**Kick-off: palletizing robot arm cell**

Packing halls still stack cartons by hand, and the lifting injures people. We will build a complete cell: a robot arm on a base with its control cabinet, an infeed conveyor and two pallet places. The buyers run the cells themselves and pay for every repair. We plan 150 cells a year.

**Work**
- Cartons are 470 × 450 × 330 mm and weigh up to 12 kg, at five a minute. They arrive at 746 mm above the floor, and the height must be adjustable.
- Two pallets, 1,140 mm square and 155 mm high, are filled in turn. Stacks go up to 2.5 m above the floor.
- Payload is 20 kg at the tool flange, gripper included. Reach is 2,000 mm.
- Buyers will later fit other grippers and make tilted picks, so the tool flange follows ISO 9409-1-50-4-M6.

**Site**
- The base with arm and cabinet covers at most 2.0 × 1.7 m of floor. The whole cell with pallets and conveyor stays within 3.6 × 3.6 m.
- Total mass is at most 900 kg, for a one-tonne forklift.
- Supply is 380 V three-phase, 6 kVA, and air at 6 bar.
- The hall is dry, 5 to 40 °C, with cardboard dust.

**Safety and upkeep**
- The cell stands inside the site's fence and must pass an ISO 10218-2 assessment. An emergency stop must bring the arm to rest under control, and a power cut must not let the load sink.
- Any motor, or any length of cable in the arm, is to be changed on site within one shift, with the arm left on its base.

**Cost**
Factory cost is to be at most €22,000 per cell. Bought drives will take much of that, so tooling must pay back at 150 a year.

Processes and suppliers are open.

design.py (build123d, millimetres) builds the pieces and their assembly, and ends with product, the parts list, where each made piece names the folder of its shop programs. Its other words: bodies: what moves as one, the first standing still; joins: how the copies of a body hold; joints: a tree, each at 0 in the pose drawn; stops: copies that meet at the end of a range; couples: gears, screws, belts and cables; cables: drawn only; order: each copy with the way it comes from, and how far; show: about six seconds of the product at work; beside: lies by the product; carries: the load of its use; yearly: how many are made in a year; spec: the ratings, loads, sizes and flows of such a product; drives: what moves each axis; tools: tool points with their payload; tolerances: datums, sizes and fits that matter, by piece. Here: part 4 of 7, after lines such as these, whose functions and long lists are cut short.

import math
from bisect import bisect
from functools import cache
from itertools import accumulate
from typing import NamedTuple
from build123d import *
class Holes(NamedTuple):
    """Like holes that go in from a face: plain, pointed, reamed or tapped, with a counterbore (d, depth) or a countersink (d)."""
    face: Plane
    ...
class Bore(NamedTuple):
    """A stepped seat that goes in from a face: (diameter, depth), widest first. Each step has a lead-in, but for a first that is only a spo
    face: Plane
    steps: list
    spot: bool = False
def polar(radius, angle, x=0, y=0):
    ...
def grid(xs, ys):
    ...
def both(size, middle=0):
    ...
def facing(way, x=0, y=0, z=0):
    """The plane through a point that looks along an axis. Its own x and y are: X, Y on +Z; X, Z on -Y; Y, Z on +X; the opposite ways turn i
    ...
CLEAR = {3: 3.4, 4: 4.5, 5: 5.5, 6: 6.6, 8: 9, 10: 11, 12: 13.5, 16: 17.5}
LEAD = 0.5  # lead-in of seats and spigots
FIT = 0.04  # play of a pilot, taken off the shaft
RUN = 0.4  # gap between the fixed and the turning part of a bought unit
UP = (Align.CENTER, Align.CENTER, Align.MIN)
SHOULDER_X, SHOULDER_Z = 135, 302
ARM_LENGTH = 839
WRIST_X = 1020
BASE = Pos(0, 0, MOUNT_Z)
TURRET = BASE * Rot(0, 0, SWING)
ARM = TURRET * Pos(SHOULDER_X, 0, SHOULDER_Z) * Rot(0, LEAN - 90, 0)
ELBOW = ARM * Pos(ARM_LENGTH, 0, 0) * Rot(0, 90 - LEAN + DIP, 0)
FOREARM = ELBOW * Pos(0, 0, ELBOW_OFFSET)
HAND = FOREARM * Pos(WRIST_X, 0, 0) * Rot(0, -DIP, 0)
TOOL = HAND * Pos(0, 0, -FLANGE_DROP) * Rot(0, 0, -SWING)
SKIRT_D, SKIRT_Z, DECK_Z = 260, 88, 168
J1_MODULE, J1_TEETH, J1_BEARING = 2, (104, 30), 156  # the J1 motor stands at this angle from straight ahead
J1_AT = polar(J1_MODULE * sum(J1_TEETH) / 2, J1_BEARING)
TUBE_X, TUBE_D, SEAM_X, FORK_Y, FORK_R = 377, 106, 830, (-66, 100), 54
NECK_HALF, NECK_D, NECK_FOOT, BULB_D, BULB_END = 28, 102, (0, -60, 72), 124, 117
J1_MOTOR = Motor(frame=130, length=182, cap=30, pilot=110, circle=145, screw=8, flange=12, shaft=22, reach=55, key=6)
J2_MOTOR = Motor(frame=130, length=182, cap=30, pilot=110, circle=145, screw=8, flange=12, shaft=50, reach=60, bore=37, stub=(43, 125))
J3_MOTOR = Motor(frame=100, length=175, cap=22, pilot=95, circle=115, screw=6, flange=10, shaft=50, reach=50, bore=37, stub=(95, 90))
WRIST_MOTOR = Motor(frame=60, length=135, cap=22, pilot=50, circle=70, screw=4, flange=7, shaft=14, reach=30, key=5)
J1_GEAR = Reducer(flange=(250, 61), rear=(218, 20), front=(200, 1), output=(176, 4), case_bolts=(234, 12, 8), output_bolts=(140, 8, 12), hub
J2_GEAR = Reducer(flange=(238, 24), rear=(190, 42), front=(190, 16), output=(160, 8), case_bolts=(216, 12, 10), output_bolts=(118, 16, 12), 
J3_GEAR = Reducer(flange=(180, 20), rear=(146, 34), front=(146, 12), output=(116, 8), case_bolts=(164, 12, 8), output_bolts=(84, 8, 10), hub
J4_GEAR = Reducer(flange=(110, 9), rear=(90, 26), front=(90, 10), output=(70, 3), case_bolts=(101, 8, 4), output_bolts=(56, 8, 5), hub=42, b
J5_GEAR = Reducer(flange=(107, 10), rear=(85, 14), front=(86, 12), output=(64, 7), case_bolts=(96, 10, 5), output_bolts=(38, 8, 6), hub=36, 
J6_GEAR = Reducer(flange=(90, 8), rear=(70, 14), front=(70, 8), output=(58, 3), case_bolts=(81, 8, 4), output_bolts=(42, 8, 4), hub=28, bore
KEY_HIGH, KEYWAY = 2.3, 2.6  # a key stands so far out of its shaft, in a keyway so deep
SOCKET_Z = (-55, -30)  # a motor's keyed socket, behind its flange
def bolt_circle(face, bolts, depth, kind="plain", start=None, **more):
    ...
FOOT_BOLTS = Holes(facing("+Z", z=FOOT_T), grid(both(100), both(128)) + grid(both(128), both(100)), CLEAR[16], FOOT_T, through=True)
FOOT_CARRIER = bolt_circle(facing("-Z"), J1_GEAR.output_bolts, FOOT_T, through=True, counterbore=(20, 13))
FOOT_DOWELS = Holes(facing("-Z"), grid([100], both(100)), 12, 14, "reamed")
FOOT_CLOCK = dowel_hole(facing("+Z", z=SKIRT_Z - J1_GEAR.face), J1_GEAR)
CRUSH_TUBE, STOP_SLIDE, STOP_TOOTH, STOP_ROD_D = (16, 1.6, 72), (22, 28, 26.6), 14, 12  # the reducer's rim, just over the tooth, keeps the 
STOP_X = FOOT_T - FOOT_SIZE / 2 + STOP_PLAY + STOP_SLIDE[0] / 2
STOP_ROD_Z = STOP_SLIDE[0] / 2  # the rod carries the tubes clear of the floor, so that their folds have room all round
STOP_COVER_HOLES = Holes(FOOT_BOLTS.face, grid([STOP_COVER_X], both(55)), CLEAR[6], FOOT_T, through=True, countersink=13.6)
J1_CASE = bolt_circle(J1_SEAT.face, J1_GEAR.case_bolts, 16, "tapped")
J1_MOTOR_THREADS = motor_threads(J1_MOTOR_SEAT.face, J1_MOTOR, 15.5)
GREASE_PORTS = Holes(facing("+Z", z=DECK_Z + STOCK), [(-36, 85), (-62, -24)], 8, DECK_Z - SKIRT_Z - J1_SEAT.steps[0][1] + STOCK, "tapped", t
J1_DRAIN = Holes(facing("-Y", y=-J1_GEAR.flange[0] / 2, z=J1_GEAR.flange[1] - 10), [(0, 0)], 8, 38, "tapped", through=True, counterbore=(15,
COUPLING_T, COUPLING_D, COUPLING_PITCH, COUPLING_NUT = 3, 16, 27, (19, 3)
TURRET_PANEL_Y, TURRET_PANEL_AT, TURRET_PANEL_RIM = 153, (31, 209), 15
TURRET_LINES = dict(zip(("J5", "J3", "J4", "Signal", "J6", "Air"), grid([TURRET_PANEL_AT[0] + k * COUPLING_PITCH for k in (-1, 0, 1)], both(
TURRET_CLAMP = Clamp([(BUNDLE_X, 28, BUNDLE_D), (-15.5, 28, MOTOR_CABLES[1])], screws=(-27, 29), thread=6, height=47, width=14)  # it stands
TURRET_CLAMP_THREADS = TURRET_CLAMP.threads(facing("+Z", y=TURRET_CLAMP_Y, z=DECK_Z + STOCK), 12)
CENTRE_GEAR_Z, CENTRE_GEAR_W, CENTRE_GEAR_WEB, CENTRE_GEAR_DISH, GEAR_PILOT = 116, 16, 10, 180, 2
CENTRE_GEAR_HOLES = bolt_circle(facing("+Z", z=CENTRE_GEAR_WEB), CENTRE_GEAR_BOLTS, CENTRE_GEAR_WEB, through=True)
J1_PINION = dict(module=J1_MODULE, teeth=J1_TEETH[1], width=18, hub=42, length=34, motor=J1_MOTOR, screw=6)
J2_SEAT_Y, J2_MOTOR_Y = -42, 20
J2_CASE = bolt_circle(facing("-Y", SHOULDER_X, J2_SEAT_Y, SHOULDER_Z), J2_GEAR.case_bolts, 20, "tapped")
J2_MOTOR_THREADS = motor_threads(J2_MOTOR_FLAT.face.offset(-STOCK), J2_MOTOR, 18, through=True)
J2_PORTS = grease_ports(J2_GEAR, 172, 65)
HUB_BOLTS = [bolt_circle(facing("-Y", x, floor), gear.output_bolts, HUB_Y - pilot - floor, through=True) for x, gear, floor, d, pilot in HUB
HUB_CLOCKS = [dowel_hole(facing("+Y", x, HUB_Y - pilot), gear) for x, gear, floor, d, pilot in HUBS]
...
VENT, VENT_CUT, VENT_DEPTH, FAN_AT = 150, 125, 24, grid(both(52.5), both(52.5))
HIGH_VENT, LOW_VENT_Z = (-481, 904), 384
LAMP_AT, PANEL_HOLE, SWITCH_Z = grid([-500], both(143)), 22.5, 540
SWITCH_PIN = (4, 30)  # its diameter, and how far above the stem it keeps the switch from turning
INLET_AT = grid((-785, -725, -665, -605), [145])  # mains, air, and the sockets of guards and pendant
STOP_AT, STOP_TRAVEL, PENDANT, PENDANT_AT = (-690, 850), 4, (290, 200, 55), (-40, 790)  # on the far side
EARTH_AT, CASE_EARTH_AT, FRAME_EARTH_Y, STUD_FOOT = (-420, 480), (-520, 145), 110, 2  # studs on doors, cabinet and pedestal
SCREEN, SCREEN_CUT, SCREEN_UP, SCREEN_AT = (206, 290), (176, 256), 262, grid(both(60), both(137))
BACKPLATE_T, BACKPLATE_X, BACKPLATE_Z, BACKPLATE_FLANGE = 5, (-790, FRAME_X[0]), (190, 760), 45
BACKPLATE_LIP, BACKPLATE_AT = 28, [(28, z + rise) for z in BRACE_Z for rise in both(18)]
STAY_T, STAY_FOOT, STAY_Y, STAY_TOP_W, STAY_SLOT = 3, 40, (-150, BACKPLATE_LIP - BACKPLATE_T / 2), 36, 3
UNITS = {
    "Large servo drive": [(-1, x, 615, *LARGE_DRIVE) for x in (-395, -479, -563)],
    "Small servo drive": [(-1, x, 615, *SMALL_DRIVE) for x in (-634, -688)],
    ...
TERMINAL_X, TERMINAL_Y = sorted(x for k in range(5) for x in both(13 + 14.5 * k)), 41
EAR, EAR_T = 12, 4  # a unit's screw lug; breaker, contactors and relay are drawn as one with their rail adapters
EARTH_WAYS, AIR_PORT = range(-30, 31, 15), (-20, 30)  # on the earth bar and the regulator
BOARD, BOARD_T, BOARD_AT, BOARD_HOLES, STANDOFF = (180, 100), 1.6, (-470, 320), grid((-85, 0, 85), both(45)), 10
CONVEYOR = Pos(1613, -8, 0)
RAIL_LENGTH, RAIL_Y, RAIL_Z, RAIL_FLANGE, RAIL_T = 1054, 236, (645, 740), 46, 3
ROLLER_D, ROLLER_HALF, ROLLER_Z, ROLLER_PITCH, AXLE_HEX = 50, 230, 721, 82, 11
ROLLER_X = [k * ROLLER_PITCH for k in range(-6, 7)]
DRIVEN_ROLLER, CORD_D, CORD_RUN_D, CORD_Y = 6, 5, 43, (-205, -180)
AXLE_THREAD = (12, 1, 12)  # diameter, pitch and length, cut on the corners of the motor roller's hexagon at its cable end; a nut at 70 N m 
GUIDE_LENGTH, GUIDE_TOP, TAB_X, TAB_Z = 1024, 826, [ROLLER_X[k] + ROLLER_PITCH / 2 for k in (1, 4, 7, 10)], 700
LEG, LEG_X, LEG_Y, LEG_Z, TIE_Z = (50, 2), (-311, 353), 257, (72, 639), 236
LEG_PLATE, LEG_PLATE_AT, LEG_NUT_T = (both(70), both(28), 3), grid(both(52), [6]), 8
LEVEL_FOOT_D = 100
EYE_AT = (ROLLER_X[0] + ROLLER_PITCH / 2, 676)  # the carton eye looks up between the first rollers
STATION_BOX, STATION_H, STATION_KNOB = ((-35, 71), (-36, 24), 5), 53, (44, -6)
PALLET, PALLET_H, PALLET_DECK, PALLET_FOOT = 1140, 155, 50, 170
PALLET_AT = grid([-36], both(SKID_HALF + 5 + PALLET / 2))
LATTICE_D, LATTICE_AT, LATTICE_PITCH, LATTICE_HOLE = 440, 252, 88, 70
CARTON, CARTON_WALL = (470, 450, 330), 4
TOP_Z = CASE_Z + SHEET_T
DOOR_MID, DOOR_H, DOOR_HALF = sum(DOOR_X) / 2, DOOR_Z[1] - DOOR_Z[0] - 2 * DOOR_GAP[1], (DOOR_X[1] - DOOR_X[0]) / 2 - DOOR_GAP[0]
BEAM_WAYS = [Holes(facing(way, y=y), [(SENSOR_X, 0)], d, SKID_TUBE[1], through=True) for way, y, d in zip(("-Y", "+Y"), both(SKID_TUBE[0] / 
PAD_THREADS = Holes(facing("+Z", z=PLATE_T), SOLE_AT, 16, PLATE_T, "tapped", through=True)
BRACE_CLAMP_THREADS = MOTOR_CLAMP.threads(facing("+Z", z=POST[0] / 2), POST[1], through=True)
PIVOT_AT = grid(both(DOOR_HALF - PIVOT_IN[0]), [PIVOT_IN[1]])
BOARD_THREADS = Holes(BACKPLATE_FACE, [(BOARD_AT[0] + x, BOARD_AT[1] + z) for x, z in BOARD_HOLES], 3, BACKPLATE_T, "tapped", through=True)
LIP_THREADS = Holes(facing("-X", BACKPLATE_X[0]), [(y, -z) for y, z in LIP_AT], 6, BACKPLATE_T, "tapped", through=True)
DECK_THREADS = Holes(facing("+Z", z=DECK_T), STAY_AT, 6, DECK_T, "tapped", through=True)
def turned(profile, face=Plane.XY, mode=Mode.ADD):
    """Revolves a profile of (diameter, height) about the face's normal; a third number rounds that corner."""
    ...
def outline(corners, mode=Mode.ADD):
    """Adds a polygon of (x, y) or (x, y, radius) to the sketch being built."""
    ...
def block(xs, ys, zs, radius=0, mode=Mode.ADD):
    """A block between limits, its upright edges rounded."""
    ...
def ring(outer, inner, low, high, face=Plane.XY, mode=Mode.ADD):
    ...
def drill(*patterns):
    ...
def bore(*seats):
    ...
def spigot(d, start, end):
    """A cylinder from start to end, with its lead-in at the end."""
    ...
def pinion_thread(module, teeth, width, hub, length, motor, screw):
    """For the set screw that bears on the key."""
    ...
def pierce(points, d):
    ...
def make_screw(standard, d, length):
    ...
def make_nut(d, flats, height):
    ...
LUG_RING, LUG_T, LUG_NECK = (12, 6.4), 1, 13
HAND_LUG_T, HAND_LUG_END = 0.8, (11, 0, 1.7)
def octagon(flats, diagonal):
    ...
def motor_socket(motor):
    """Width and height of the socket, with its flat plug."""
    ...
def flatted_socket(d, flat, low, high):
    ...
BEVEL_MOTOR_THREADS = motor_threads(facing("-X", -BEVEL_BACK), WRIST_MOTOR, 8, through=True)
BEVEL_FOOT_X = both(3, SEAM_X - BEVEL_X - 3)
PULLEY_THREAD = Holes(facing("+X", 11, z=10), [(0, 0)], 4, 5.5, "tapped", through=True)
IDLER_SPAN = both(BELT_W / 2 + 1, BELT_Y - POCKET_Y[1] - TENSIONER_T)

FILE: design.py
def make_idler_stud():
    low, high = IDLER_SPAN[0] - RUN / 2, IDLER_SPAN[1] + RUN / 2
    with BuildPart() as stud:
        turned([(0, LEAD - TENSIONER_T), (5, LEAD - TENSIONER_T), (5, 0), (12, 0), (12, low), (8, low), (8, high), (12, high), (12, high + 3), (0, high + 3)])
        with BuildSketch(Plane.XY.offset(high + 3)):
            RegularPolygon(2, 6, major_radius=False)
        extrude(amount=-3, mode=Mode.SUBTRACT)
    return stud.part


def make_idler_roller():
    with BuildPart() as roller:
        ring(IDLER_D, 8 + RUN / 2, *IDLER_SPAN)
    return roller.part


# ---- J6's frameless motor, brake and encoder: each hangs from z = 0
ENCODER_THREADS = bolt_circle(Plane.XY, ENCODER_BOLTS, 6, "tapped", through=True)


def make_j6_stator():
    outer, inner, stack = STATOR
    with BuildPart() as stator:
        ring(outer - 2 * FIT, inner, -stack, 0)
        ring(outer - 5, inner + 3, -stack - 4, 4)
    return stator.part


def make_j6_rotor():
    with BuildPart() as rotor:
        ring(ROTOR[0], ROTOR[1] + FIT, -ROTOR[2], 0)
        bore(Bore(Plane.XY, [(ROTOR[1] + FIT, 2)]))
    return rotor.part


def disc_case(size, shaft, *patterns):
    d, height = size
    with BuildPart() as case:
        ring(d - FIT, shaft + 5, -height, 0)
        ring(ENCODER_BOLTS[0] - 5 + 2 * RUN, 0, 2 - RUN - height, 5 + RUN - height, mode=Mode.SUBTRACT)
        drill(*patterns)
    return case.part


def disc_rotor(size, shaft, flat=0):
    d, height = size
    with BuildPart() as disc:
        ring(ENCODER_BOLTS[0] - 5, 0, 2 - height, 5 - height)
        ring(shaft + 5 - 2 * RUN, 0, 1 - height, -1)
        ring(shaft + 2, 0, -1, 0.9 if flat else 1)
        flatted_socket(shaft, flat, -height, 1) if flat else ring(shaft, 0, -height, 1, mode=Mode.SUBTRACT)
    return disc.part


def make_j6_brake():
    return disc_case(BRAKE, BRAKE_SEAT_D, ENCODER_THREADS)


def make_j6_encoder():
    return disc_case(ENCODER, SHAFT_D, bolt_circle(Plane.XY, ENCODER_BOLTS, ENCODER[1], counterbore=(6, 3)))


def make_j6_plug():
    """Socket and plug, latched together in their holder. The plug passes the trunnion, and the socket the roll liner, beside the J5 cable."""
    length, width, height = J6_PLUG
    with BuildPart() as coupling:
        block(both(length / 2 + 9), both(width / 2), (0, J6_PLUG_LUG), 2)
        block(both(length / 2), both(width / 2), (0, height), 1)
        block(both(0.3), both(width), (height - 1, height), mode=Mode.SUBTRACT)
        drill(Holes(facing("+Z", z=J6_PLUG_LUG), J6_PLUG_THREADS.points, CLEAR[3], J6_PLUG_LUG))
    return coupling.part


def make_ejector():
    tail, wall, end = EJECTOR_X
    with BuildPart() as ejector:
        block((tail, wall + 2), both(AIR_GAP_HALF - 2), (0, AIR_GAP_H - 1), 2)
        block((wall, end + 3), both(38), (0, 5), 3)
        block((wall, end), both(24), (0, 36), 2)
        block((wall + 2, end - 2), (2, 22), (36, 52), 2)  # the solenoid
        ring(14, 0, 36, 48, facing("+Z", (wall + end) / 2, -12))  # the vacuum switch
        for y in both(12):
            ring(12, 6, 0, 8, facing("+X", end, y, 22))
        ring(sum(PORT_RING) + 2, sum(PORT_RING) - 2, 0, PORT_GROOVE, facing("+Z", *SUCTION_PORT.points[0]), Mode.SUBTRACT)
        drill(Holes(facing("+Z", z=5), EJECTOR_THREADS.points, CLEAR[4], 5), Holes(facing("-Z"), SUCTION_PORT.points, SUCTION_PORT.d, 12),
              Holes(facing("-X", tail, z=11), [(0, 0)], 8, SUCTION_PORT.points[0][0] - tail))
    return ejector.part


# ---- The cabinet's fittings: the panel's outer face is z = 0
FAN_THREADS = Holes(facing("-Z", z=-VENT_DEPTH), FAN_AT, 4, 12, "tapped", through=True)
FAN_T, FAN_GUARD_T = 25, 2
SCREEN_THREADS = Holes(facing("-Z"), SCREEN_AT, 4, 5.5, "tapped", through=True)


@cache
def make_filter_vent():
    half = VENT_CUT / 2 - 0.2
    with BuildPart() as vent:
        block(both(VENT / 2), both(VENT / 2), (0, 12), 3)
        chamfer(vent.faces().sort_by(Axis.Z)[-1].edges(), 2)
        block(both(half), both(half), (-VENT_DEPTH, 0), 2)
        for side in both(1):  # barbs, on tongues between slits
            with BuildSketch(facing("-Y", y=10)):
                outline([(side * half, -SHEET_T - 0.1), (side * (half + 0.8), -SHEET_T - 0.1), (side * half, -SHEET_T - 5)])
            extrude(amount=20)
            for y in both(11):
                block((side * (half - 3), side * (half + 1)), both(1, y), (4 - VENT_DEPTH, 0), mode=Mode.SUBTRACT)
            block((side * (half - 3), side * (half + 1)), both(11), (-0.8, 0), mode=Mode.SUBTRACT)
        with BuildSketch(Plane.XY.offset(-VENT_DEPTH)):
            octagon(2 * half - 3, 138)
        extrude(amount=VENT_DEPTH + 6, mode=Mode.SUBTRACT)
        with Locations((0, 4, 9)), GridLocations(0, 10, 1, 12):  # louvres
            Box(VENT - 20, 4.5, 10, rotation=(35, 0, 0), mode=Mode.SUBTRACT)
        with BuildSketch(Plane.YZ):  # the drip lip under them
            outline([(2 - VENT / 2, 12), (2 - VENT / 2, 18), (6 - VENT / 2, 18), (17 - VENT / 2, 12)])
        extrude(amount=VENT / 2 - 4, both=True)
        drill(FAN_THREADS)
    return vent.part


@cache
def make_fan():
    with BuildPart() as fan:
        block(both(60), both(60), (0, FAN_T), 6)
        ring(114, 44, 0, FAN_T, mode=Mode.SUBTRACT)
        with Locations((0, 0, FAN_T / 2)), PolarLocations(39, 7):
            Box(38, 24, 1.5, rotation=(35, 0, 0))
        drill(Holes(facing("+Z", z=FAN_T), FAN_AT, CLEAR[4], FAN_T))
    return fan.part


@cache
def make_fan_guard():
    with BuildPart() as guard:
        with BuildSketch():
            RectangleRounded(120, 120, 6)
            for radius in range(57, 16, -8):
                Circle(radius, mode=Mode.SUBTRACT)
                Circle(radius - 6)
            Rectangle(116, 3)
            Rectangle(3, 116)
            pierce(FAN_AT, CLEAR[4])
        extrude(amount=FAN_GUARD_T)
    return guard.part


def make_touch_screen():
    with BuildPart() as screen:
        block(both(SCREEN[0] / 2), both(SCREEN[1] / 2), (0, 8), 5)
        block(both(SCREEN[0] / 2 - 12), both(SCREEN[1] / 2 - 14), (7.4, 8), 2, Mode.SUBTRACT)
        block(both(SCREEN_CUT[0] / 2 - 0.5), both(SCREEN_CUT[1] / 2 - 0.5), (-36, 0), 3)
        drill(SCREEN_THREADS)
    return screen.part


def panel_fitting(front):
    """A round fitting on an M22 x 1.5 stem."""
    turned([(0, -24), (22, -24), (22, 0), *front])


@cache
def make_dome_lamp():
    with BuildPart() as lamp:
        panel_fitting([(68, 0), (68, 38, 31), (0, 38)])
    return lamp.part


def make_main_switch_knob():
    with BuildPart() as knob:
        turned([(0, 18), (72, 18), (66, 34, 4), (0, 34)])
        block(both(8), both(32), (30, 52), 7)
    return knob.part


def make_main_switch_plate():
    with BuildPart() as collar:
        panel_fitting([(88, 0), (86, 18, 3), (0, 18)])
        ring(SWITCH_PIN[0], 0, 0.2 - SHEET_T, 0, facing("+Z", y=-SWITCH_PIN[1]))
    return collar.part


def make_main_switch_body():
    with BuildPart() as contacts:
        block(both(28), both(30), (-58, -SHEET_T), 4)
        ring(22, 0, -26, 0, mode=Mode.SUBTRACT)
    return contacts.part


STOP_COLLAR = [(30, 2), (30, 14, 1), (16 + RUN, 14), (16 + RUN, 4 - STOP_TRAVEL), (0, 4 - STOP_TRAVEL)]


def make_stop_body():
    with BuildPart() as collar:
        panel_fitting([(60, 0), (60, 2), *STOP_COLLAR])
    return collar.part


def make_stop_button():
    with BuildPart() as mushroom:
        turned([(0, 4), (16, 4), (16, 20), (40, 20), (40, 32, 7), (0, 34)])
    return mushroom.part


def make_pendant():
    """Hangs by the magnets in its back. Its stop button, mode key and enabling bar are drawn as one with it"""
    width, height, depth = PENDANT
    with BuildPart() as pendant:
        block(both(width / 2), both(height / 2), (0, depth), 30)
        fillet(pendant.faces().sort_by(Axis.Z)[-1].edges(), 8)
        block(both(86, -20), both(66), (depth - 2, depth), 3, Mode.SUBTRACT)
        turned([(0, 0), (24, 0), (24, 10), (36, 10), (36, 22, 6), (0, 22)], facing("+Z", 106, -56, depth))
        ring(24, 0, 0, 9, facing("+Z", 106, 0, depth))
        block(both(5, -width / 2), both(40), (14, 36), 3)
    return pendant.part


@cache
def make_inlet():
    with BuildPart() as inlet:
        panel_fitting([(36, 0), (36, 6), (28, 6), (28, 22), (22, 22), (22, 8), (0, 8)])
    return inlet.part


def screw_lugs(height):
    block(both(12), both(height / 2 + EAR), (0, EAR_T), 2)
    drill(Holes(facing("+Z", z=EAR_T), grid([0], both((height + EAR) / 2)), CLEAR[4], EAR_T))


@cache
def make_unit(name):
    """A unit on the backplate: its case, two screw lugs, finger-safe terminal blocks and cooling slots."""
    *_, width, height, depth = UNITS[name][0]
    with BuildPart() as unit:
        block(both(width / 2), both(height / 2), (0, depth - 8), 2)
        screw_lugs(height)
        for y in both(height / 2 - 14):
            block(both(width / 2 - 6), both(8, y), (depth - 8, depth), 1)
        with Locations(*[(x, 0, z) for x in both(width / 2) for z in range(10, depth // 2, 10)]):
            Box(6, height, 4, mode=Mode.SUBTRACT)
    return unit.part


def make_air_regulator():
    *_, width, height, depth = UNITS["Air regulator"][0]
    up, out = AIR_PORT
    with BuildPart() as unit:
        block(both(width / 2), both(width / 2, up), (0, out + width / 2), 3)
        screw_lugs(height)
        turned([(0, -height / 2), (28, -height / 2, 3), (28, up), (36, up), (36, height / 2, 14), (0, height / 2)], facing("+Y", z=out))  # knob and bowl
        ring(28, 0, out, depth, facing("+Z", y=up))  # gauge
    return unit.part


def make_earth_bar():
    *_, width, height, depth = UNITS["Earth bar"][0]
    with BuildPart() as bar:
        block(both(width / 2), both(height / 2), (0, depth), 1)
        screw_lugs(height)
        drill(Holes(facing("+Z", z=depth), grid([0], EARTH_WAYS), 5.5, 10))
    return bar.part


@cache
def make_standoff():
    with BuildPart() as standoff:
        with BuildSketch():
            RegularPolygon(2.75, 6, major_radius=False)
        extrude(amount=STANDOFF)
        ring(3, 0, -6, 0)
        ring(3, 0, STANDOFF - 7, STANDOFF, mode=Mode.SUBTRACT)
    return standoff.part


@cache
def make_door_catch():
    """Stands on a ledge; its magnet reaches over the door's flange. It draws the door onto its seals, and its contact tells the safety relay."""
    half = (CATCH_AT[1][0] - CATCH_AT[0][0]) / 2
    with BuildPart() as catch:
        block(both(half + 6), both(8), (0, 4), 2)
        block(both(half - 7), both(8), (0, 36))
        block(both(half - 7), (SHEET_T - CATCH_AT[0][1], 0), (9, 36))
        drill(Holes(facing("+Z", z=4), grid(both(half), [0]), CLEAR[4], 4))
    return catch.part


def make_lock_barrel():
    with BuildPart() as barrel:
        panel_fitting([(28, 0), (28, 5, 2), (0, 5)])
        for side in both(1):
            block(both(12), (side * LOCK_FLATS / 2, side * 12), (-24, 0), mode=Mode.SUBTRACT)
        drill(Holes(facing("+Z", z=5), [(0, 0)], 14 + RUN / 2, 29, counterbore=(18 + RUN, 3)))
    return barrel.part


def make_lock_plug():
    square, collar = LOCK_BAR[0] - 2 * LOCK_BAR[1] - 0.2, LOCK_BAR_Y[1] + 0.2 - CASE_HALF
    with BuildPart() as core:
        turned([(0, collar), (18, collar), (18, -24.1), (14, -24.1), (14, 2.1), (18, 2.1), (18, 5), (0, 5)])
        block(both(square / 2), both(square / 2), (collar - 20, collar), LOCK_BAR[1])
        block(both(4), both(0.8), (-12, 5), mode=Mode.SUBTRACT)
    return core.part


def make_lock_pivot():
    with BuildPart() as pin:
        turned([(0, 0), (13, 0), (13, STUD_FOOT), *spigot(LOCK_BAR[0] - 2 * LOCK_BAR[1] - 0.5, STUD_FOOT, 16), (0, 16)])
    return pin.part


@cache
def make_door_seal():
    width, thickness, length = DOOR_SEAL
    with BuildPart() as strip:
        Box(width, length, thickness, align=UP)
    return strip.part


@cache
def make_pallet_sensor():
    with BuildPart() as sensor:
        turned([(0, -88), (15, -88, 2), (15, -50), (SENSOR_D, -50), (SENSOR_D, 0), (0, 0)])  # with its plug
    return sensor.part


# ---- The conveyor's bought parts; a roller's axis is z
EYE_THREADS = Holes(facing("-Z"), grid(both(10), [0]), 4, 11, "tapped", through=True)


def make_carton_eye():
    with BuildPart() as eye:
        block(both(15), both(10), (0, 46), 2)
        ring(12, 0, 10, 13, facing("+Y", z=34))
        drill(EYE_THREADS)
    return eye.part


def make_station_box():
    with BuildPart() as box:
        block(*STATION_BOX[:2], (0, STATION_H), STATION_BOX[2])
        turned([(0, -2), (34, -2), (34, 2), *STOP_COLLAR], facing("+Z", *STATION_KNOB, STATION_H))
        drill(EYE_THREADS)
    return box.part


@cache
def make_roller_shell():
    with BuildPart() as shell:
        ring(ROLLER_D, 14 + 2 * RUN, *both(ROLLER_HALF))
        chamfer(shell.edges().filter_by(GeomType.CIRCLE).group_by(SortBy.RADIUS)[-1], 2)
        ring(ROLLER_D - 3, 0, CORD_Y[1] + 12, ROLLER_HALF - 20, mode=Mode.SUBTRACT)
        for z in CORD_Y:
            low, high = both(CORD_D / 2 + 0.5, z)
            turned([(ROLLER_D, low - 1), (CORD_RUN_D - CORD_D, low, 2), (CORD_RUN_D - CORD_D, high, 2), (ROLLER_D, high + 1)], mode=Mode.SUBTRACT)
    return shell.part

@cache
def make_roller_axle(motor=False):
    with BuildPart() as axle:
        with BuildSketch():
            RegularPolygon(AXLE_HEX / 2, 6, major_radius=False)
        extrude(amount=RAIL_Y + RAIL_T + 1, both=True)
        ring(14, 0, *both(RAIL_Y))
        for end in both(1):
            ring(20, 0, end * (ROLLER_HALF + RUN), end * (ROLLER_HALF + 2))
        if motor:
            ring(ROLLER_D - 5, 0, -40, ROLLER_HALF - 22)
            ring(20, 0, ROLLER_HALF + RUN, RAIL_Y)
            with BuildSketch(Plane.XY.offset(RAIL_Y + RAIL_T)):
                RegularPolygon(AXLE_HEX / 2, 6, major_radius=False)
            extrude(amount=AXLE_THREAD[2])
            ring(20, AXLE_THREAD[0], RAIL_Y + RAIL_T, RAIL_Y + RAIL_T + AXLE_THREAD[2], mode=Mode.SUBTRACT)
    return axle.part


def make_axle_nut():
    with BuildPart() as nut:
        add(make_nut(AXLE_THREAD[0], 17, 8))
        ring(24, AXLE_THREAD[0], 0, 2)
    return nut.part


@cache
def make_round_belt():
    with BuildPart() as belt:
        with BuildSketch(mode=Mode.PRIVATE) as run:
            SlotCenterToCenter(ROLLER_PITCH, CORD_RUN_D)
        with BuildSketch(facing("+X", y=CORD_RUN_D / 2)):
            Circle(CORD_D / 2)
        sweep(path=run.sketch.wire())
    return belt.part


@cache
def make_foot_pad():
    with BuildPart() as pad:
        turned([(0, 0), (LEVEL_FOOT_D, 0), (LEVEL_FOOT_D, 14, 5), (44, 30, 5), (0, 30)])
    return pad.part


@cache
def make_foot_stem():
    with BuildPart() as stem:
        ring(16, 0, 30, 130)
        with BuildSketch(Plane.XY.offset(30)):
            RegularPolygon(9.5, 6, major_radius=False)
        extrude(amount=8)
    return stem.part


@cache
def make_pallet():
    step = (PALLET - PALLET_FOOT) / 2
    feet, under = grid((-step, 0, step), (-step, 0, step)), PALLET_H - PALLET_DECK
    with BuildSketch() as lattice:
        with Locations(Rot(0, 0, 45)), GridLocations(LATTICE_PITCH, LATTICE_PITCH, 5, 5):
            Rectangle(LATTICE_HOLE, LATTICE_HOLE)
        Circle(LATTICE_D / 2, mode=Mode.INTERSECT)
    with BuildPart() as pallet:
        with BuildSketch(Plane.XY.offset(under)):
            RectangleRounded(PALLET, PALLET, 12)
            with Locations(*grid(both(LATTICE_AT), both(LATTICE_AT))):
                add(lattice.sketch, mode=Mode.SUBTRACT)
        extrude(amount=PALLET_DECK)
        with BuildSketch(), Locations(*feet):
            RectangleRounded(PALLET_FOOT, PALLET_FOOT, 12)
        extrude(amount=under)
        with BuildSketch(Plane.XY.offset(PALLET_H)), Locations(*feet), GridLocations(84, 84, 2, 2):  # wells in the feet
            Rectangle(44, 44)
        extrude(amount=8 - PALLET_H, mode=Mode.SUBTRACT)
        with BuildSketch(), Locations(*feet):  # the slots that cross each foot
            Rectangle(PALLET_FOOT + 2, 20)
            Rectangle(20, PALLET_FOOT + 2)
        extrude(amount=72, mode=Mode.SUBTRACT)
    return pallet.part


def make_carton():
    length, width, height = CARTON
    with BuildPart() as carton:
        block(both(length / 2), both(width / 2), (-height, 0), 3)
        block(both(length / 2 - CARTON_WALL), both(width / 2 - CARTON_WALL), (CARTON_WALL - height, -CARTON_WALL), mode=Mode.SUBTRACT)
        block(both(length / 2 - CARTON_WALL), both(1), (-height, CARTON_WALL - height), mode=Mode.SUBTRACT)  # between the bottom flaps
    return carton.part


# ---- Where the pieces sit
def on(way, x=0, y=0, z=0):
    return Location(facing(way, x, y, z))


def seats(frames, holes, above=None):
    """The places of the screws in a pattern: on its counterbores, or so far above its face."""
    rise = -sum(holes.counterbore[1:]) if above is None else above
    return [frame * Location(holes.face) * Pos(x, y, rise) for frame in (frames if isinstance(frames, list) else [frames]) for x, y in holes.points]


FLOOR = Location()
J1_UNIT, J1_DRIVE = TURRET * on("-Z", z=SKIRT_Z), TURRET * on("-Z", *J1_AT, DECK_Z) * Rot(0, 0, -90)
STOP_ROD = BASE * on("+Y", STOP_X, z=STOP_ROD_Z)
CENTRE_GEAR = TURRET * Pos(0, 0, CENTRE_GEAR_Z) * Rot(0, 0, J1_BEARING)
SWING_PINION = TURRET * Pos(*J1_AT, CENTRE_GEAR_Z - 1) * Rot(0, 0, J1_BEARING + 180 / J1_TEETH[1])
J2_UNIT, J2_DRIVE = (TURRET * on("-Y", SHOULDER_X, y, SHOULDER_Z) for y in (J2_SEAT_Y, J2_MOTOR_Y))
J3_UNIT, J3_DRIVE = ELBOW * on("-Y", y=J3_SEAT_Y), ELBOW * on("-Y", y=J3_MOTOR_Y) * Rot(0, 0, 180)
J4_UNIT, J4_DRIVE = FOREARM * on("+X", J4_FLANGE_X), FOREARM * on("+X", BELL_X, z=-J4_DROP) * Rot(0, 0, -90)
ROLL_PLATE_PLACE, GEAR_BELL, ROLL_HUB = (FOREARM * on("+X", x) for x in (ROLL_PLATE_X, BELL_X, J4_FACE_X))
ROLL_GEAR = FOREARM * on("-X", J4_WHEEL_X)
ROLL_PINION = FOREARM * on("-X", J4_WHEEL_X + 0.5, z=-J4_DROP) * Rot(0, 0, 180)
BEVEL, J5_UNIT = FOREARM * Pos(BEVEL_X, 0, 0), FOREARM * on("-Y", WRIST_X, J5_SEAT_Y + J5_GEAR.flange[1])
J5_DRIVE, TRUNNION = BEVEL * on("+X", -BEVEL_BACK), FOREARM * on("+Y", WRIST_X, TRUNNION_Y)
J6_UNIT, NOSE_RING, TOOL_FLANGE = HAND * on("-Z", z=J6_SEAT_Z), HAND * on("-Z", z=-BULB_END), TOOL * on("-Z", z=FLANGE_T)
PULLEYS = [FOREARM * on("+Y", x, BELT_Y) for x in (BEVEL_X, WRIST_X)]
HAND_LUG = seats(HAND, HAND_EARTH, -NECK_WEB)[0] * Rot(0, 180, 0)
TENSION_PLATE = FOREARM * Location(TENSIONER_THREADS.face)
IDLER = TENSION_PLATE * Pos(0, 0, TENSIONER_T)
VACUUM_HEAD = TOOL * Pos(0, 0, HEAD_Z)
PEDESTAL_HEAD, BOLT_PAD = Pos(0, 0, POST_Z[1]), Pos(0, 0, SKID_TUBE[0] - PLATE_T)
SCREEN_PLACE = Pos(BACK_X, 0, SHOULDER_H) * Rot(0, -SLOPE, 0) * Pos(SCREEN_UP, 0, 0)
SWITCH = on("-X", BACK_X, z=SWITCH_Z)
LOCK, LOCK_PIVOT, LOCK_AXIS = (on("+Y", LOCK_AT[0], y, LOCK_AT[1]) for y in (CASE_HALF, SHEET_T - CASE_HALF, 0))
INLET, AIR_INLET, GUARD_SOCKET, PENDANT_SOCKET, STOP, PENDANT_PLACE = (on("+Y", x, CASE_HALF, z) for x, z in (*INLET_AT, STOP_AT, PENDANT_AT))
HAND_COVER, J6_PLUG_PLACE = ELBOW * on("-Y", y=HAND_HOLE_Y + HAND_COVER_T), FOREARM * Location(J6_PLUG_THREADS.face)
BOARD_PLACE = on("-Y", BOARD_AT[0], -BACKPLATE_T / 2 - STANDOFF, BOARD_AT[1])
EYE = CONVEYOR * on("-Y", EYE_AT[0], RAIL_Y, EYE_AT[1])
STATION = CONVEYOR * on("+Y", -EYE_AT[0], RAIL_Y + RAIL_T, EYE_AT[1])
STATION_BUTTON = STATION * Pos(*STATION_KNOB, STATION_H)
HALF_TURN, ACROSS, UPRIGHT, OVER = Rot(0, 0, 180), Rot(0, 0, 90), Rot(0, -90, 0), Rot(180, 0, 0)
PIVOTS = [(DOOR_MID + PIVOT_AT[1][0], side * (CASE_HALF - PIVOT_IN[1])) for side in both(1)]
ROLLERS = [CONVEYOR * on("+Y", x, z=ROLLER_Z) for x in ROLLER_X]
IDLERS = [k for k in range(len(ROLLER_X)) if k != DRIVEN_ROLLER]
LEGS = [CONVEYOR * Pos(x, 0, 0) * turn * Pos(0, LEG_Y, 0) for turn in (HALF_TURN, FLOOR) for x in LEG_X]
WALLS = list(zip(("-Y", "+Y"), both(CASE_HALF)))
STUDS = [*(on(way, EARTH_AT[0], side * (CASE_HALF - SHEET_T), EARTH_AT[1]) * Rot(0, 0, -90 * side) for way, side in (("+Y", -1), ("-Y", 1))),
         on("-Y", CASE_EARTH_AT[0], CASE_HALF - SHEET_T, CASE_EARTH_AT[1]), on("-X", FRAME_X[0], FRAME_EARTH_Y, BRACE_Z[0])]
BEAMS = [Pos(0, y, SKID_TUBE[0] / 2) * (OVER if y < 0 else FLOOR) for y in BEAM_Y]
CUPS = seats(BEAMS[:2], BEAM_WAYS[1])
TURRET_COUPLINGS = {line: TURRET * on("+Y", x, TURRET_PANEL_Y, z) for line, (x, z) in TURRET_LINES.items()}
ELBOW_COUPLINGS = {line: ELBOW * on("+Y", x, HAND_HOLE_Y + COUPLING_T, z) for line, (x, z) in ELBOW_LINES.items()}
LINE_KINDS = {"J3": "Motor", "J4": "Motor", "J5": "Motor", "J6": "Hand", "Signal": "Signal", "Air": "Air"}
COUPLINGS = [(link, LINE_KINDS[line], place) for link, places in (("turret", TURRET_COUPLINGS), ("elbow", ELBOW_COUPLINGS)) for line, place in places.items()]
FITTINGS = {name: [(link, place) for link, kind, place in COUPLINGS if name.split()[0] in (kind, "Coupling")]
            for name in ("Motor socket", "Hand socket", "Signal socket", "Air union", "Coupling nut", "Motor plug", "Hand plug", "Signal plug")}
TUBE_WALLS = [(way, x + side * SKID_TUBE[0], y) for x, y in zip((TEE_X, SKID_X[1] - SKID_TUBE[0]), SKID_WAY_Y) for side, way in enumerate(("-X", "+X"))]

PLACES = {
    "Skid beam": BEAMS,
    "Skid end plate": [on("-Y", y=y) for y in (DECK_T - TEE_HALF, TEE_HALF)],
    "Sensor cup": CUPS,
    "Pallet sensor": [cup * Pos(0, 0, 9 - CUP_DEPTH) for cup in CUPS],
    "Sensor nut": [cup * on(way, z=z - CUP_DEPTH) for cup in CUPS for way, z in (("-Z", 0), ("+Z", CUP_FLOOR))],
    "Skid grommet": seats(BEAMS[2:], BEAM_WAYS[0]) + [on(way, x, y, SKID_TUBE[0] / 2) for way, x, y in TUBE_WALLS],
    "Beam grommet": seats(BEAMS[2:], BEAM_WAYS[1]),
    "Anchor plug": [Pos(x, y, FLOOR_Z) for x, y in ANCHOR_AT],
    "Sole washer": seats(BOLT_PAD, PAD_THREADS, DECK_T + PLATE_T),
    "Way bush": [Pos(*FLOOR_WAY[:2], SKID_TUBE[0]), BASE],
    "Hub bush": [ARM * on("-Y", x, y - BUSHES["Hub bush"][2]) for x, y in ((0, J2_FACE_Y), (ARM_LENGTH, J3_FACE_Y))],
    "Arm cable clamp": [ARM * Location(holes.face) for holes in ARM_CLAMP_THREADS],
    **{name: [place for _, place in copies] for name, copies in FITTINGS.items()},
    "Edge guard": [ARM * on("+Y", y=J2_END_Y), ARM * on("+Y", ARM_LENGTH, J3_END_Y)],
    "Liner bearing": [J2_DRIVE * on("-Z", z=-J2_MOTOR.length), J3_DRIVE * on("-Z", z=-J3_MOTOR.length)],
    "Carrier dowel": [place for frame, hole in zip((BASE, ARM, ARM), (FOOT_CLOCK, *HUB_CLOCKS)) for place in seats(frame, hole, -hole.d)],
    "Sealing ring": [place for frame, ports in ((TURRET, GREASE_PORTS), *((GEAR_BELL, port) for port in BELL_PORTS), (J1_UNIT, J1_DRAIN), (J2_UNIT, J2_PORTS), (J3_UNIT, J3_PORTS))
                     for place in seats(frame, ports)],
    "Earth stud": STUDS,
    **dict.fromkeys(("Earth lug", "Earth sleeve"), [stud * Pos(0, 0, STUD_FOOT) for stud in STUDS]),
    "Earth nut": [stud * Pos(0, 0, STUD_FOOT + LUG_T) for stud in STUDS],
    "Rear post": [Pos(JOINT_X, 0, sum(POST_Z) / 2) * turn * Pos(0, -REAR_POST_Y, 0) * UPRIGHT for turn in (FLOOR, OVER)],
    "Front post": [Pos(FRONT_POST_X, 0, sum(POST_Z) / 2) * turn * Pos(0, -FRONT_POST_Y, 0) * Rot(0, 90, 0) for turn in (FLOOR, OVER)],
    "Brace": [Pos(JOINT_X, 0, z) * Rot(0, 0, -90) for z in BRACE_Z],
    "Side panel": [on("-Y", y=y) for y in (SHEET_T - CASE_HALF, CASE_HALF)],
    "Door": [Pos(DOOR_MID, 0, DOOR_Z[0] + DOOR_GAP[1]) * turn * Pos(0, -CASE_HALF, 0) for turn in (FLOOR, HALF_TURN)],
    "Door ledge": [Pos(DOOR_MID, 0, z) * turn * Pos(0, -CASE_HALF, -LEDGE[1] / 2) for turn in (FLOOR, OVER) for z in (DOOR_Z[0] - LEDGE[1] / 2, DOOR_Z[1] + LEDGE[1] / 2)],
    "Door pin": [Pos(x, y, z) * turn for x, y in PIVOTS for z, turn in ((DOOR_Z[0] - LEDGE[1], FLOOR), (DOOR_Z[1] + LEDGE[1], OVER))],
    "Door washer": [Pos(x, y, DOOR_Z[0]) for x, y in PIVOTS],
    "Door wave washer": [Pos(x, y, DOOR_Z[1]) * OVER for x, y in PIVOTS],
    "Door catch": [Pos(DOOR_MID + (CATCH_AT[0][0] + CATCH_AT[1][0]) / 2, 0, z) * turn * Pos(0, CATCH_AT[0][1] - CASE_HALF, 0) * Rot(0, over, 0)
                   for z, over in zip(DOOR_Z, (0, 180)) for turn in (FLOOR, HALF_TURN)],
    "Door keeper": [on(way, KEEPER_X, side * (CASE_HALF - SHEET_T), LOCK_AT[1]) for way, side in (("+Y", -1), ("-Y", 1))],
    "Lock cam": [LOCK_AXIS * turn * Pos(0, 0, LOCK_CAM_Y) for turn in (OVER, FLOOR)],
    "Door seal": [on(way, x, side * (CASE_HALF - SHEET_T), sum(DOOR_Z) / 2) for x in both(DOOR_HALF + DOOR_GAP[0] / 2, DOOR_MID) for way, side in (("+Y", -1), ("-Y", 1))],
    "Filter vent": [on(way, x, y, z) * (HALF_TURN if y > 0 else FLOOR) for x, z in (HIGH_VENT, (DOOR_MID, LOW_VENT_Z)) for way, y in WALLS],
    "Fan": [on(way, HIGH_VENT[0], y, HIGH_VENT[1]) * Location(FAN_THREADS.face) for way, y in WALLS],
    "Fan guard": [on(way, HIGH_VENT[0], y, HIGH_VENT[1]) * Location(FAN_THREADS.face.offset(FAN_T)) for way, y in WALLS],
    "Panel nut": [place * on("-Z", z=-SHEET_T) for place in (*[Pos(x, y, TOP_Z) for x, y in LAMP_AT], INLET, AIR_INLET, GUARD_SOCKET, PENDANT_SOCKET, STOP, LOCK)],
    **{name: [on("-Y" if side < 0 else "+Y", x, side * BACKPLATE_T / 2, z) for side, x, z, *_ in places] for name, places in UNITS.items()},
    "Standoff": seats(FLOOR, BOARD_THREADS),
    "Crush tube": [STOP_ROD * turn * Pos(0, 0, STOP_SLIDE[1] / 2) for turn in (FLOOR, OVER)],
    "Foot dowel": seats(BASE, FOOT_DOWELS, -10),
    "Seam dowel": seats(FOREARM, SEAM_DOWELS[0], -6),
    "Conveyor leg": [leg * UPRIGHT for leg in LEGS],
    "Leg plate": [leg * Pos(0, 0, LEG_Z[1]) for leg in LEGS],
    "Leg nut": [leg * Pos(0, 0, LEG_Z[0]) for leg in LEGS],
    "Foot pad": LEGS,
    "Foot stem": LEGS,
    "Foot lock nut": [leg * on("-Z", z=LEG_Z[0]) for leg in LEGS],
    "Long tie": [CONVEYOR * Pos(0, y, TIE_Z) for y in both(LEG_Y)],
    "Cross tie": [CONVEYOR * Pos(x, 0, TIE_Z) * ACROSS for x in LEG_X],
    "Side rail": [CONVEYOR * turn * Pos(0, RAIL_Y, 0) for turn in (HALF_TURN, FLOOR)],
    "Guide": [CONVEYOR * on("-Y", y=y) for y in (RAIL_T - RAIL_Y, RAIL_Y)],
    "Rail nut": [leg * Pos(x, y, RAIL_Z[0] + RAIL_T) for leg in LEGS for x, y in LEG_PLATE_AT],
    "Guide nut": [CONVEYOR * turn * on("-Y", x, RAIL_Y - RAIL_T, TAB_Z) for turn in (HALF_TURN, FLOOR) for x in TAB_X],
    "Roller": [ROLLERS[k] for k in IDLERS],
    "Roller axle": [ROLLERS[k] for k in IDLERS],
    "Round belt": [roller * Pos(ROLLER_PITCH / 2, 0, CORD_Y[k % 2]) for k, roller in enumerate(ROLLERS[:-1])],
    "Pallet": [Pos(x, y, 0) for x, y in PALLET_AT],
}

CAP, BUTTON, SUNK, GRUB = "ISO4762", "ISO7380", "ISO10642", "ISO4026"
SCREWS = {  # standard, thread, length, places. Those of the reducers are class 12.9; all on arm and tool are set with thread locker
    "Sole bolt": (CAP, 16, 50, [washer * Pos(0, 0, SOLE_WASHER[2]) for washer in PLACES["Sole washer"]]),
    "Cup screw": (SUNK, 4, 10, seats(CUPS, CUP_HOLES, -0.12)),
    "Foot bolt": (CAP, 16, 45, seats(BASE, FOOT_BOLTS)),
    "Stop cover screw": (SUNK, 6, 35, seats(BASE, STOP_COVER_HOLES, -0.08)),
    "Panel screw": (BUTTON, 8, 12, [on(way, x, y, z) for way, y in WALLS for x, z in grid(PANEL_X[1:], PANEL_Z)]),
    "Cabinet screw": (BUTTON, 8, 12, [on(way, PANEL_X[0], y, z) for way, y in WALLS for z in PANEL_Z]),
    "Top screw": (BUTTON, 5, 10, seats(PEDESTAL_HEAD, MOUNT_HOLES[2], SHEET_T)),
    "Backplate screw": (CAP, 8, 16, [on("-X", BACKPLATE_X[1] - BACKPLATE_T, y, z) for y, z in BACKPLATE_AT]),
    "Stay screw": (CAP, 6, 10, seats(FLOOR, LIP_THREADS, STAY_T) + seats(Pos(0, 0, SKID_TUBE[0]), DECK_THREADS, STAY_T)),
    "Brace clamp screw": (CAP, 6, 45, seats(PLACES["Brace"], BRACE_CLAMP_THREADS, MOTOR_CLAMP.height)),
    "Unit screw": (CAP, 4, 8, [place * Pos(0, y, EAR_T) for name, units in UNITS.items() for place in PLACES[name] for y in both((units[0][4] + EAR) / 2)]),
    "Board screw": (CAP, 3, 6, seats(FLOOR, BOARD_THREADS, STANDOFF + BOARD_T)),
    "Fan screw": (CAP, 4, 35, seats(PLACES["Filter vent"][:2], FAN_THREADS, FAN_T + FAN_GUARD_T)),
    "Screen screw": (CAP, 4, 6, seats(SCREEN_PLACE, SCREEN_THREADS, SHEET_T)),
    "Catch screw": (CAP, 4, 10, [catch * Pos(x, 0, 4) for catch in PLACES["Door catch"] for x in both((CATCH_AT[1][0] - CATCH_AT[0][0]) / 2)]),
    "Rail screw": (BUTTON, 6, 20, [place * on("-Z", x, y) for place in PLACES["Leg plate"] for x, y in LEG_PLATE_AT]),
    "Eye screw": (CAP, 4, 12, seats(EYE, EYE_THREADS, RAIL_T)),
    "Station screw": (CAP, 4, 12, seats(STATION, EYE_THREADS, RAIL_T)),
    "Guide screw": (BUTTON, 6, 16, [rail * on("+Y", x, RAIL_T, TAB_Z) for rail in PLACES["Side rail"] for x in TAB_X]),
    "J1 carrier bolt": (CAP, 12, 30, seats(BASE, FOOT_CARRIER)),
    "J1 case bolt": (CAP, 8, 60, seats(TURRET, J1_CASE, J1_GEAR.flange[1] - 14)),
    "Grease plug": (BUTTON, 8, 12, [seal * Pos(0, 0, 1) for seal in PLACES["Sealing ring"]]),
    "Turret clamp screw": (CAP, 6, 60, seats(TURRET, TURRET_CLAMP_THREADS, COUPLING_T + TURRET_CLAMP.height)),
    "Arm clamp screw": (CAP, 6, 45, [place for holes in ARM_CLAMP_THREADS for place in seats(ARM, holes, ARM_CLAMP.height)]),
    "J1 motor screw": (CAP, 8, 25, seats(TURRET, J1_MOTOR_THREADS, J1_MOTOR.flange)),
    "Centre gear screw": (CAP, 5, 16, seats(CENTRE_GEAR, CENTRE_GEAR_HOLES)),
    "Swing pinion screw": (GRUB, 6, 6, seats(SWING_PINION, pinion_thread(**J1_PINION), (J1_MOTOR.shaft - J1_PINION["hub"]) / 2 + KEY_HIGH + 6)),
    "J2 case bolt": (CAP, 10, 40, seats(TURRET, J2_CASE, J2_GEAR.flange[1])),
    "J2 motor screw": (CAP, 8, 25, seats(TURRET, J2_MOTOR_THREADS, J2_MOTOR.flange)),
    "J2 carrier bolt": (CAP, 12, 40, seats(ARM, HUB_BOLTS[0])),
    "J3 carrier bolt": (CAP, 10, 35, seats(ARM, HUB_BOLTS[1])),
    "Hub cap screw": (CAP, 4, 10, [place for holes in CAP_THREADS for place in seats(ARM, holes, CAP_T)]),
    "J3 case bolt": (CAP, 8, 40, seats(ELBOW, J3_CASE, J3_GEAR.flange[1])),
    "J3 motor screw": (CAP, 6, 20, seats(ELBOW, J3_MOTOR_THREADS, J3_MOTOR.flange)),
    "Roll plate screw": (CAP, 6, 35, seats(ROLL_PLATE_PLACE, ROLL_PLATE_HOLES)),
    "J4 case screw": (CAP, 4, 16, seats(ROLL_PLATE_PLACE, J4_CASE, J4_GEAR.flange[1])),
    "Gear bell screw": (CAP, 4, 45, [GEAR_BELL * on("-Z", x, y) for x, y in BELL_AT]),
    "Hand cover screw": (BUTTON, 4, 10, seats(ELBOW, HAND_HOLE_THREADS, HAND_COVER_T)),
    "J4 motor screw": (CAP, 4, 16, seats(GEAR_BELL, J4_MOTOR_THREADS, WRIST_MOTOR.flange)),
    "Roll gear screw": (CAP, 3, 12, seats(ROLL_GEAR, J4_WHEEL_HOLES)),
    "Roll pinion screw": (GRUB, 4, 4, seats(ROLL_PINION, pinion_thread(**J4_PINION), (WRIST_MOTOR.shaft - J4_PINION["hub"]) / 2 + KEY_HIGH + 4)),
    "J4 output screw": (CAP, 5, 20, seats(ROLL_HUB, ROLL_HUB_INNER)),
    "Forearm screw": (CAP, 5, 16, seats(ROLL_HUB, ROLL_HUB_OUTER)),
    "Seam screw": (CAP, 6, 25, seats(FOREARM, SEAM_THREADS, SEAM_GRIP)),
    "Bevel screw": (CAP, 5, 16, seats(FOREARM, BEVEL_THREADS, SEAM_X - BEVEL_X - BEVEL_FOOT_X[0])),
    "Tension screw": (CAP, 5, 14, seats(FOREARM, TENSIONER_THREADS, TENSIONER_T)),

    "Wrist clamp screw": (CAP, 3, 20, seats(FOREARM, WRIST_CLAMP_THREADS, WRIST_CLAMP.height)),
    "J6 plug screw": (BUTTON, 3, 8, seats(FOREARM, J6_PLUG_THREADS, J6_PLUG_LUG)),
    "J5 motor screw": (CAP, 4, 14, seats(BEVEL, BEVEL_MOTOR_THREADS, WRIST_MOTOR.flange)),
    "J5 case screw": (CAP, 5, 20, seats(FOREARM, J5_CASE, J5_GEAR.flange[1])),
    "Trunnion screw": (CAP, 4, 10, seats(TRUNNION, TRUNNION_HOLES)),
    "Cover screw": (CAP, 4, 12, [place for holes in COVER_THREADS for place in seats(FOREARM, holes, COVER_GRIP)]),
    "Pulley screw": (GRUB, 4, 5, seats(PULLEYS, PULLEY_THREAD, -1)),
    "J5 output screw": (CAP, 6, 20, [HAND * on("-Y", x, J5_FACE_Y - NECK_WEB, z) for x, z in NECK_HOLES.points]),
    "Hand earth screw": (CAP, 4, 8, [HAND_LUG * Pos(0, 0, HAND_LUG_T)]),
    "J6 case screw": (CAP, 4, 35, seats(HAND, SLEEVE_HOLES, J6_GEAR.flange[1])),
    "Brake screw": (GRUB, 5, 10, [place for holes in BRAKE_THREADS for place in seats(HAND, holes, (BRAKE[0] - FIT) / 2 + 10 - abs(holes.face.origin.X))]),
    "Encoder screw": (CAP, 3, 10, seats(HAND * Pos(0, 0, BRAKE_Z), ENCODER_THREADS, ENCODER[1] - 3)),
    "Nose screw": (CAP, 3, 16, seats(NOSE_RING, NOSE_HOLES)),
    "J6 output screw": (CAP, 4, 14, seats(TOOL_FLANGE, FLANGE_HOLES)),
    "Adapter screw": (CAP, 6, 16, seats(TOOL, ADAPTER_HOLES)),
    "Collar screw": (BUTTON, 6, 20, seats(TOOL, ADAPTER_THREADS, COLLAR_T)),
    "Head screw": (CAP, 6, 45, seats(TOOL * Pos(0, 0, STEM_FOOT_Z), STEM_FOOT_HOLES)),
    "Ejector screw": (CAP, 4, 12, seats(VACUUM_HEAD, EJECTOR_THREADS, 5)),
    "Suction screw": (SUNK, 3, 10, seats(VACUUM_HEAD, SUCTION_THREADS, SUCTION_T - 0.09)),
}


def placed(name, piece):
    return [place * piece for place in PLACES[name]]


def screws(name):
    *size, places = SCREWS[name]
    return [place * make_screw(*size) for place in places]


def all_of(*names):
    """Every copy of these pieces; a name with its number is that copy alone."""
    count = {name: len(places) for name, places in PLACES.items()} | {name: len(screw[-1]) for name, screw in SCREWS.items()}
    return [copy for name in names for copy in ([name] if name[-1].isdigit() or name[0] == "@" else [f"{name}-{k + 1}" for k in range(count.get(name, 1))])]


# ---- Cables and hoses
def spot(frame, *point):
    return [round(v, 2) for v in (frame * Pos(*point)).position]


def way(frame, *direction):
    return [round(v, 5) for v in ((frame * Pos(*direction)).position - frame.position).normalized()]


X, Y, Z, BACK, NEAR, LOW = (1, 0, 0), (0, 1, 0), (0, 0, 1), (-1, 0, 0), (0, -1, 0), (0, 0, -1)
HOSE, EARTH = "#202428 plastic", "#9cc020 plastic"


def via(link, frame, *stations):
    """Points and headings, in turn, on one link."""
    return [[link, spot(frame, *point), way(frame, *heading)] for point, heading in zip(stations[::2], stations[1::2])]


def lane(trunk, angle, radius=9.3):
    """One cable's own track in the bundle that follows a trunk; the trunk starts upward."""
    aside, heading, track = Vector(*polar(radius, angle)), Vector(Z), []
    for link, point, ahead in trunk:
        turn = heading.cross(Vector(ahead))
        if turn.length > 1e-3:
            aside = aside.rotate(Axis((0, 0, 0), turn), heading.get_angle(Vector(ahead)))
        heading = Vector(ahead)
        track.append([link, [round(v, 2) for v in Vector(point) + aside], ahead])
    return track


def port(name, end, along=0, copy=0, leaving=True, out=30):
    """Where a cable leaves or enters the top (1) or bottom (-1) of a unit on the backplate."""
    side, x, z, width, height, depth = UNITS[name][copy]
    return via("cell", FLOOR, (x + along, side * min(out, depth - 16), z + end * height / 2), (0, 0, end if leaving else -end))


def arch(start, end, z):
    """Joins two ports by a loop that turns at this height."""
    a, b = Vector(start[0][1]), Vector(end[0][1])
    return start + via("cell", FLOOR, ((a.X + b.X) / 2, (a.Y + b.Y) / 2, z), (b.X - a.X, b.Y - a.Y, 0)) + end


def terminal(k, row=-1, leaving=True):
    """At one of the signal board's terminals."""
    return via("cell", BOARD_PLACE, (TERMINAL_X[k], row * TERMINAL_Y, BOARD_T + 10), Z if leaving else LOW)


def gripped(k, upper=False):
    """Through one way of the clamp on the lower or the upper brace."""
    clamp = MOTOR_CLAMP if upper else FIELD_CLAMP
    x, z, _ = clamp.ways[k]
    return via("cell", PLACES["Brace"][upper] * Location(BRACE_CLAMP_THREADS.face), (x, -clamp.width, z), Y, (x, clamp.width, z), Y)


def plug(link, frame, motor, aside=0):
    height = (motor.frame + motor_socket(motor)[1]) / 2
    return via(link, frame, (aside, height, SOCKET_Z[0] - 12), Z, (aside, height, SOCKET_Z[0]), Z)


def cable(d, *runs, finish="black rubber"):
    return {"d": d, "finish": finish, "through": [station for run in runs for station in run]}
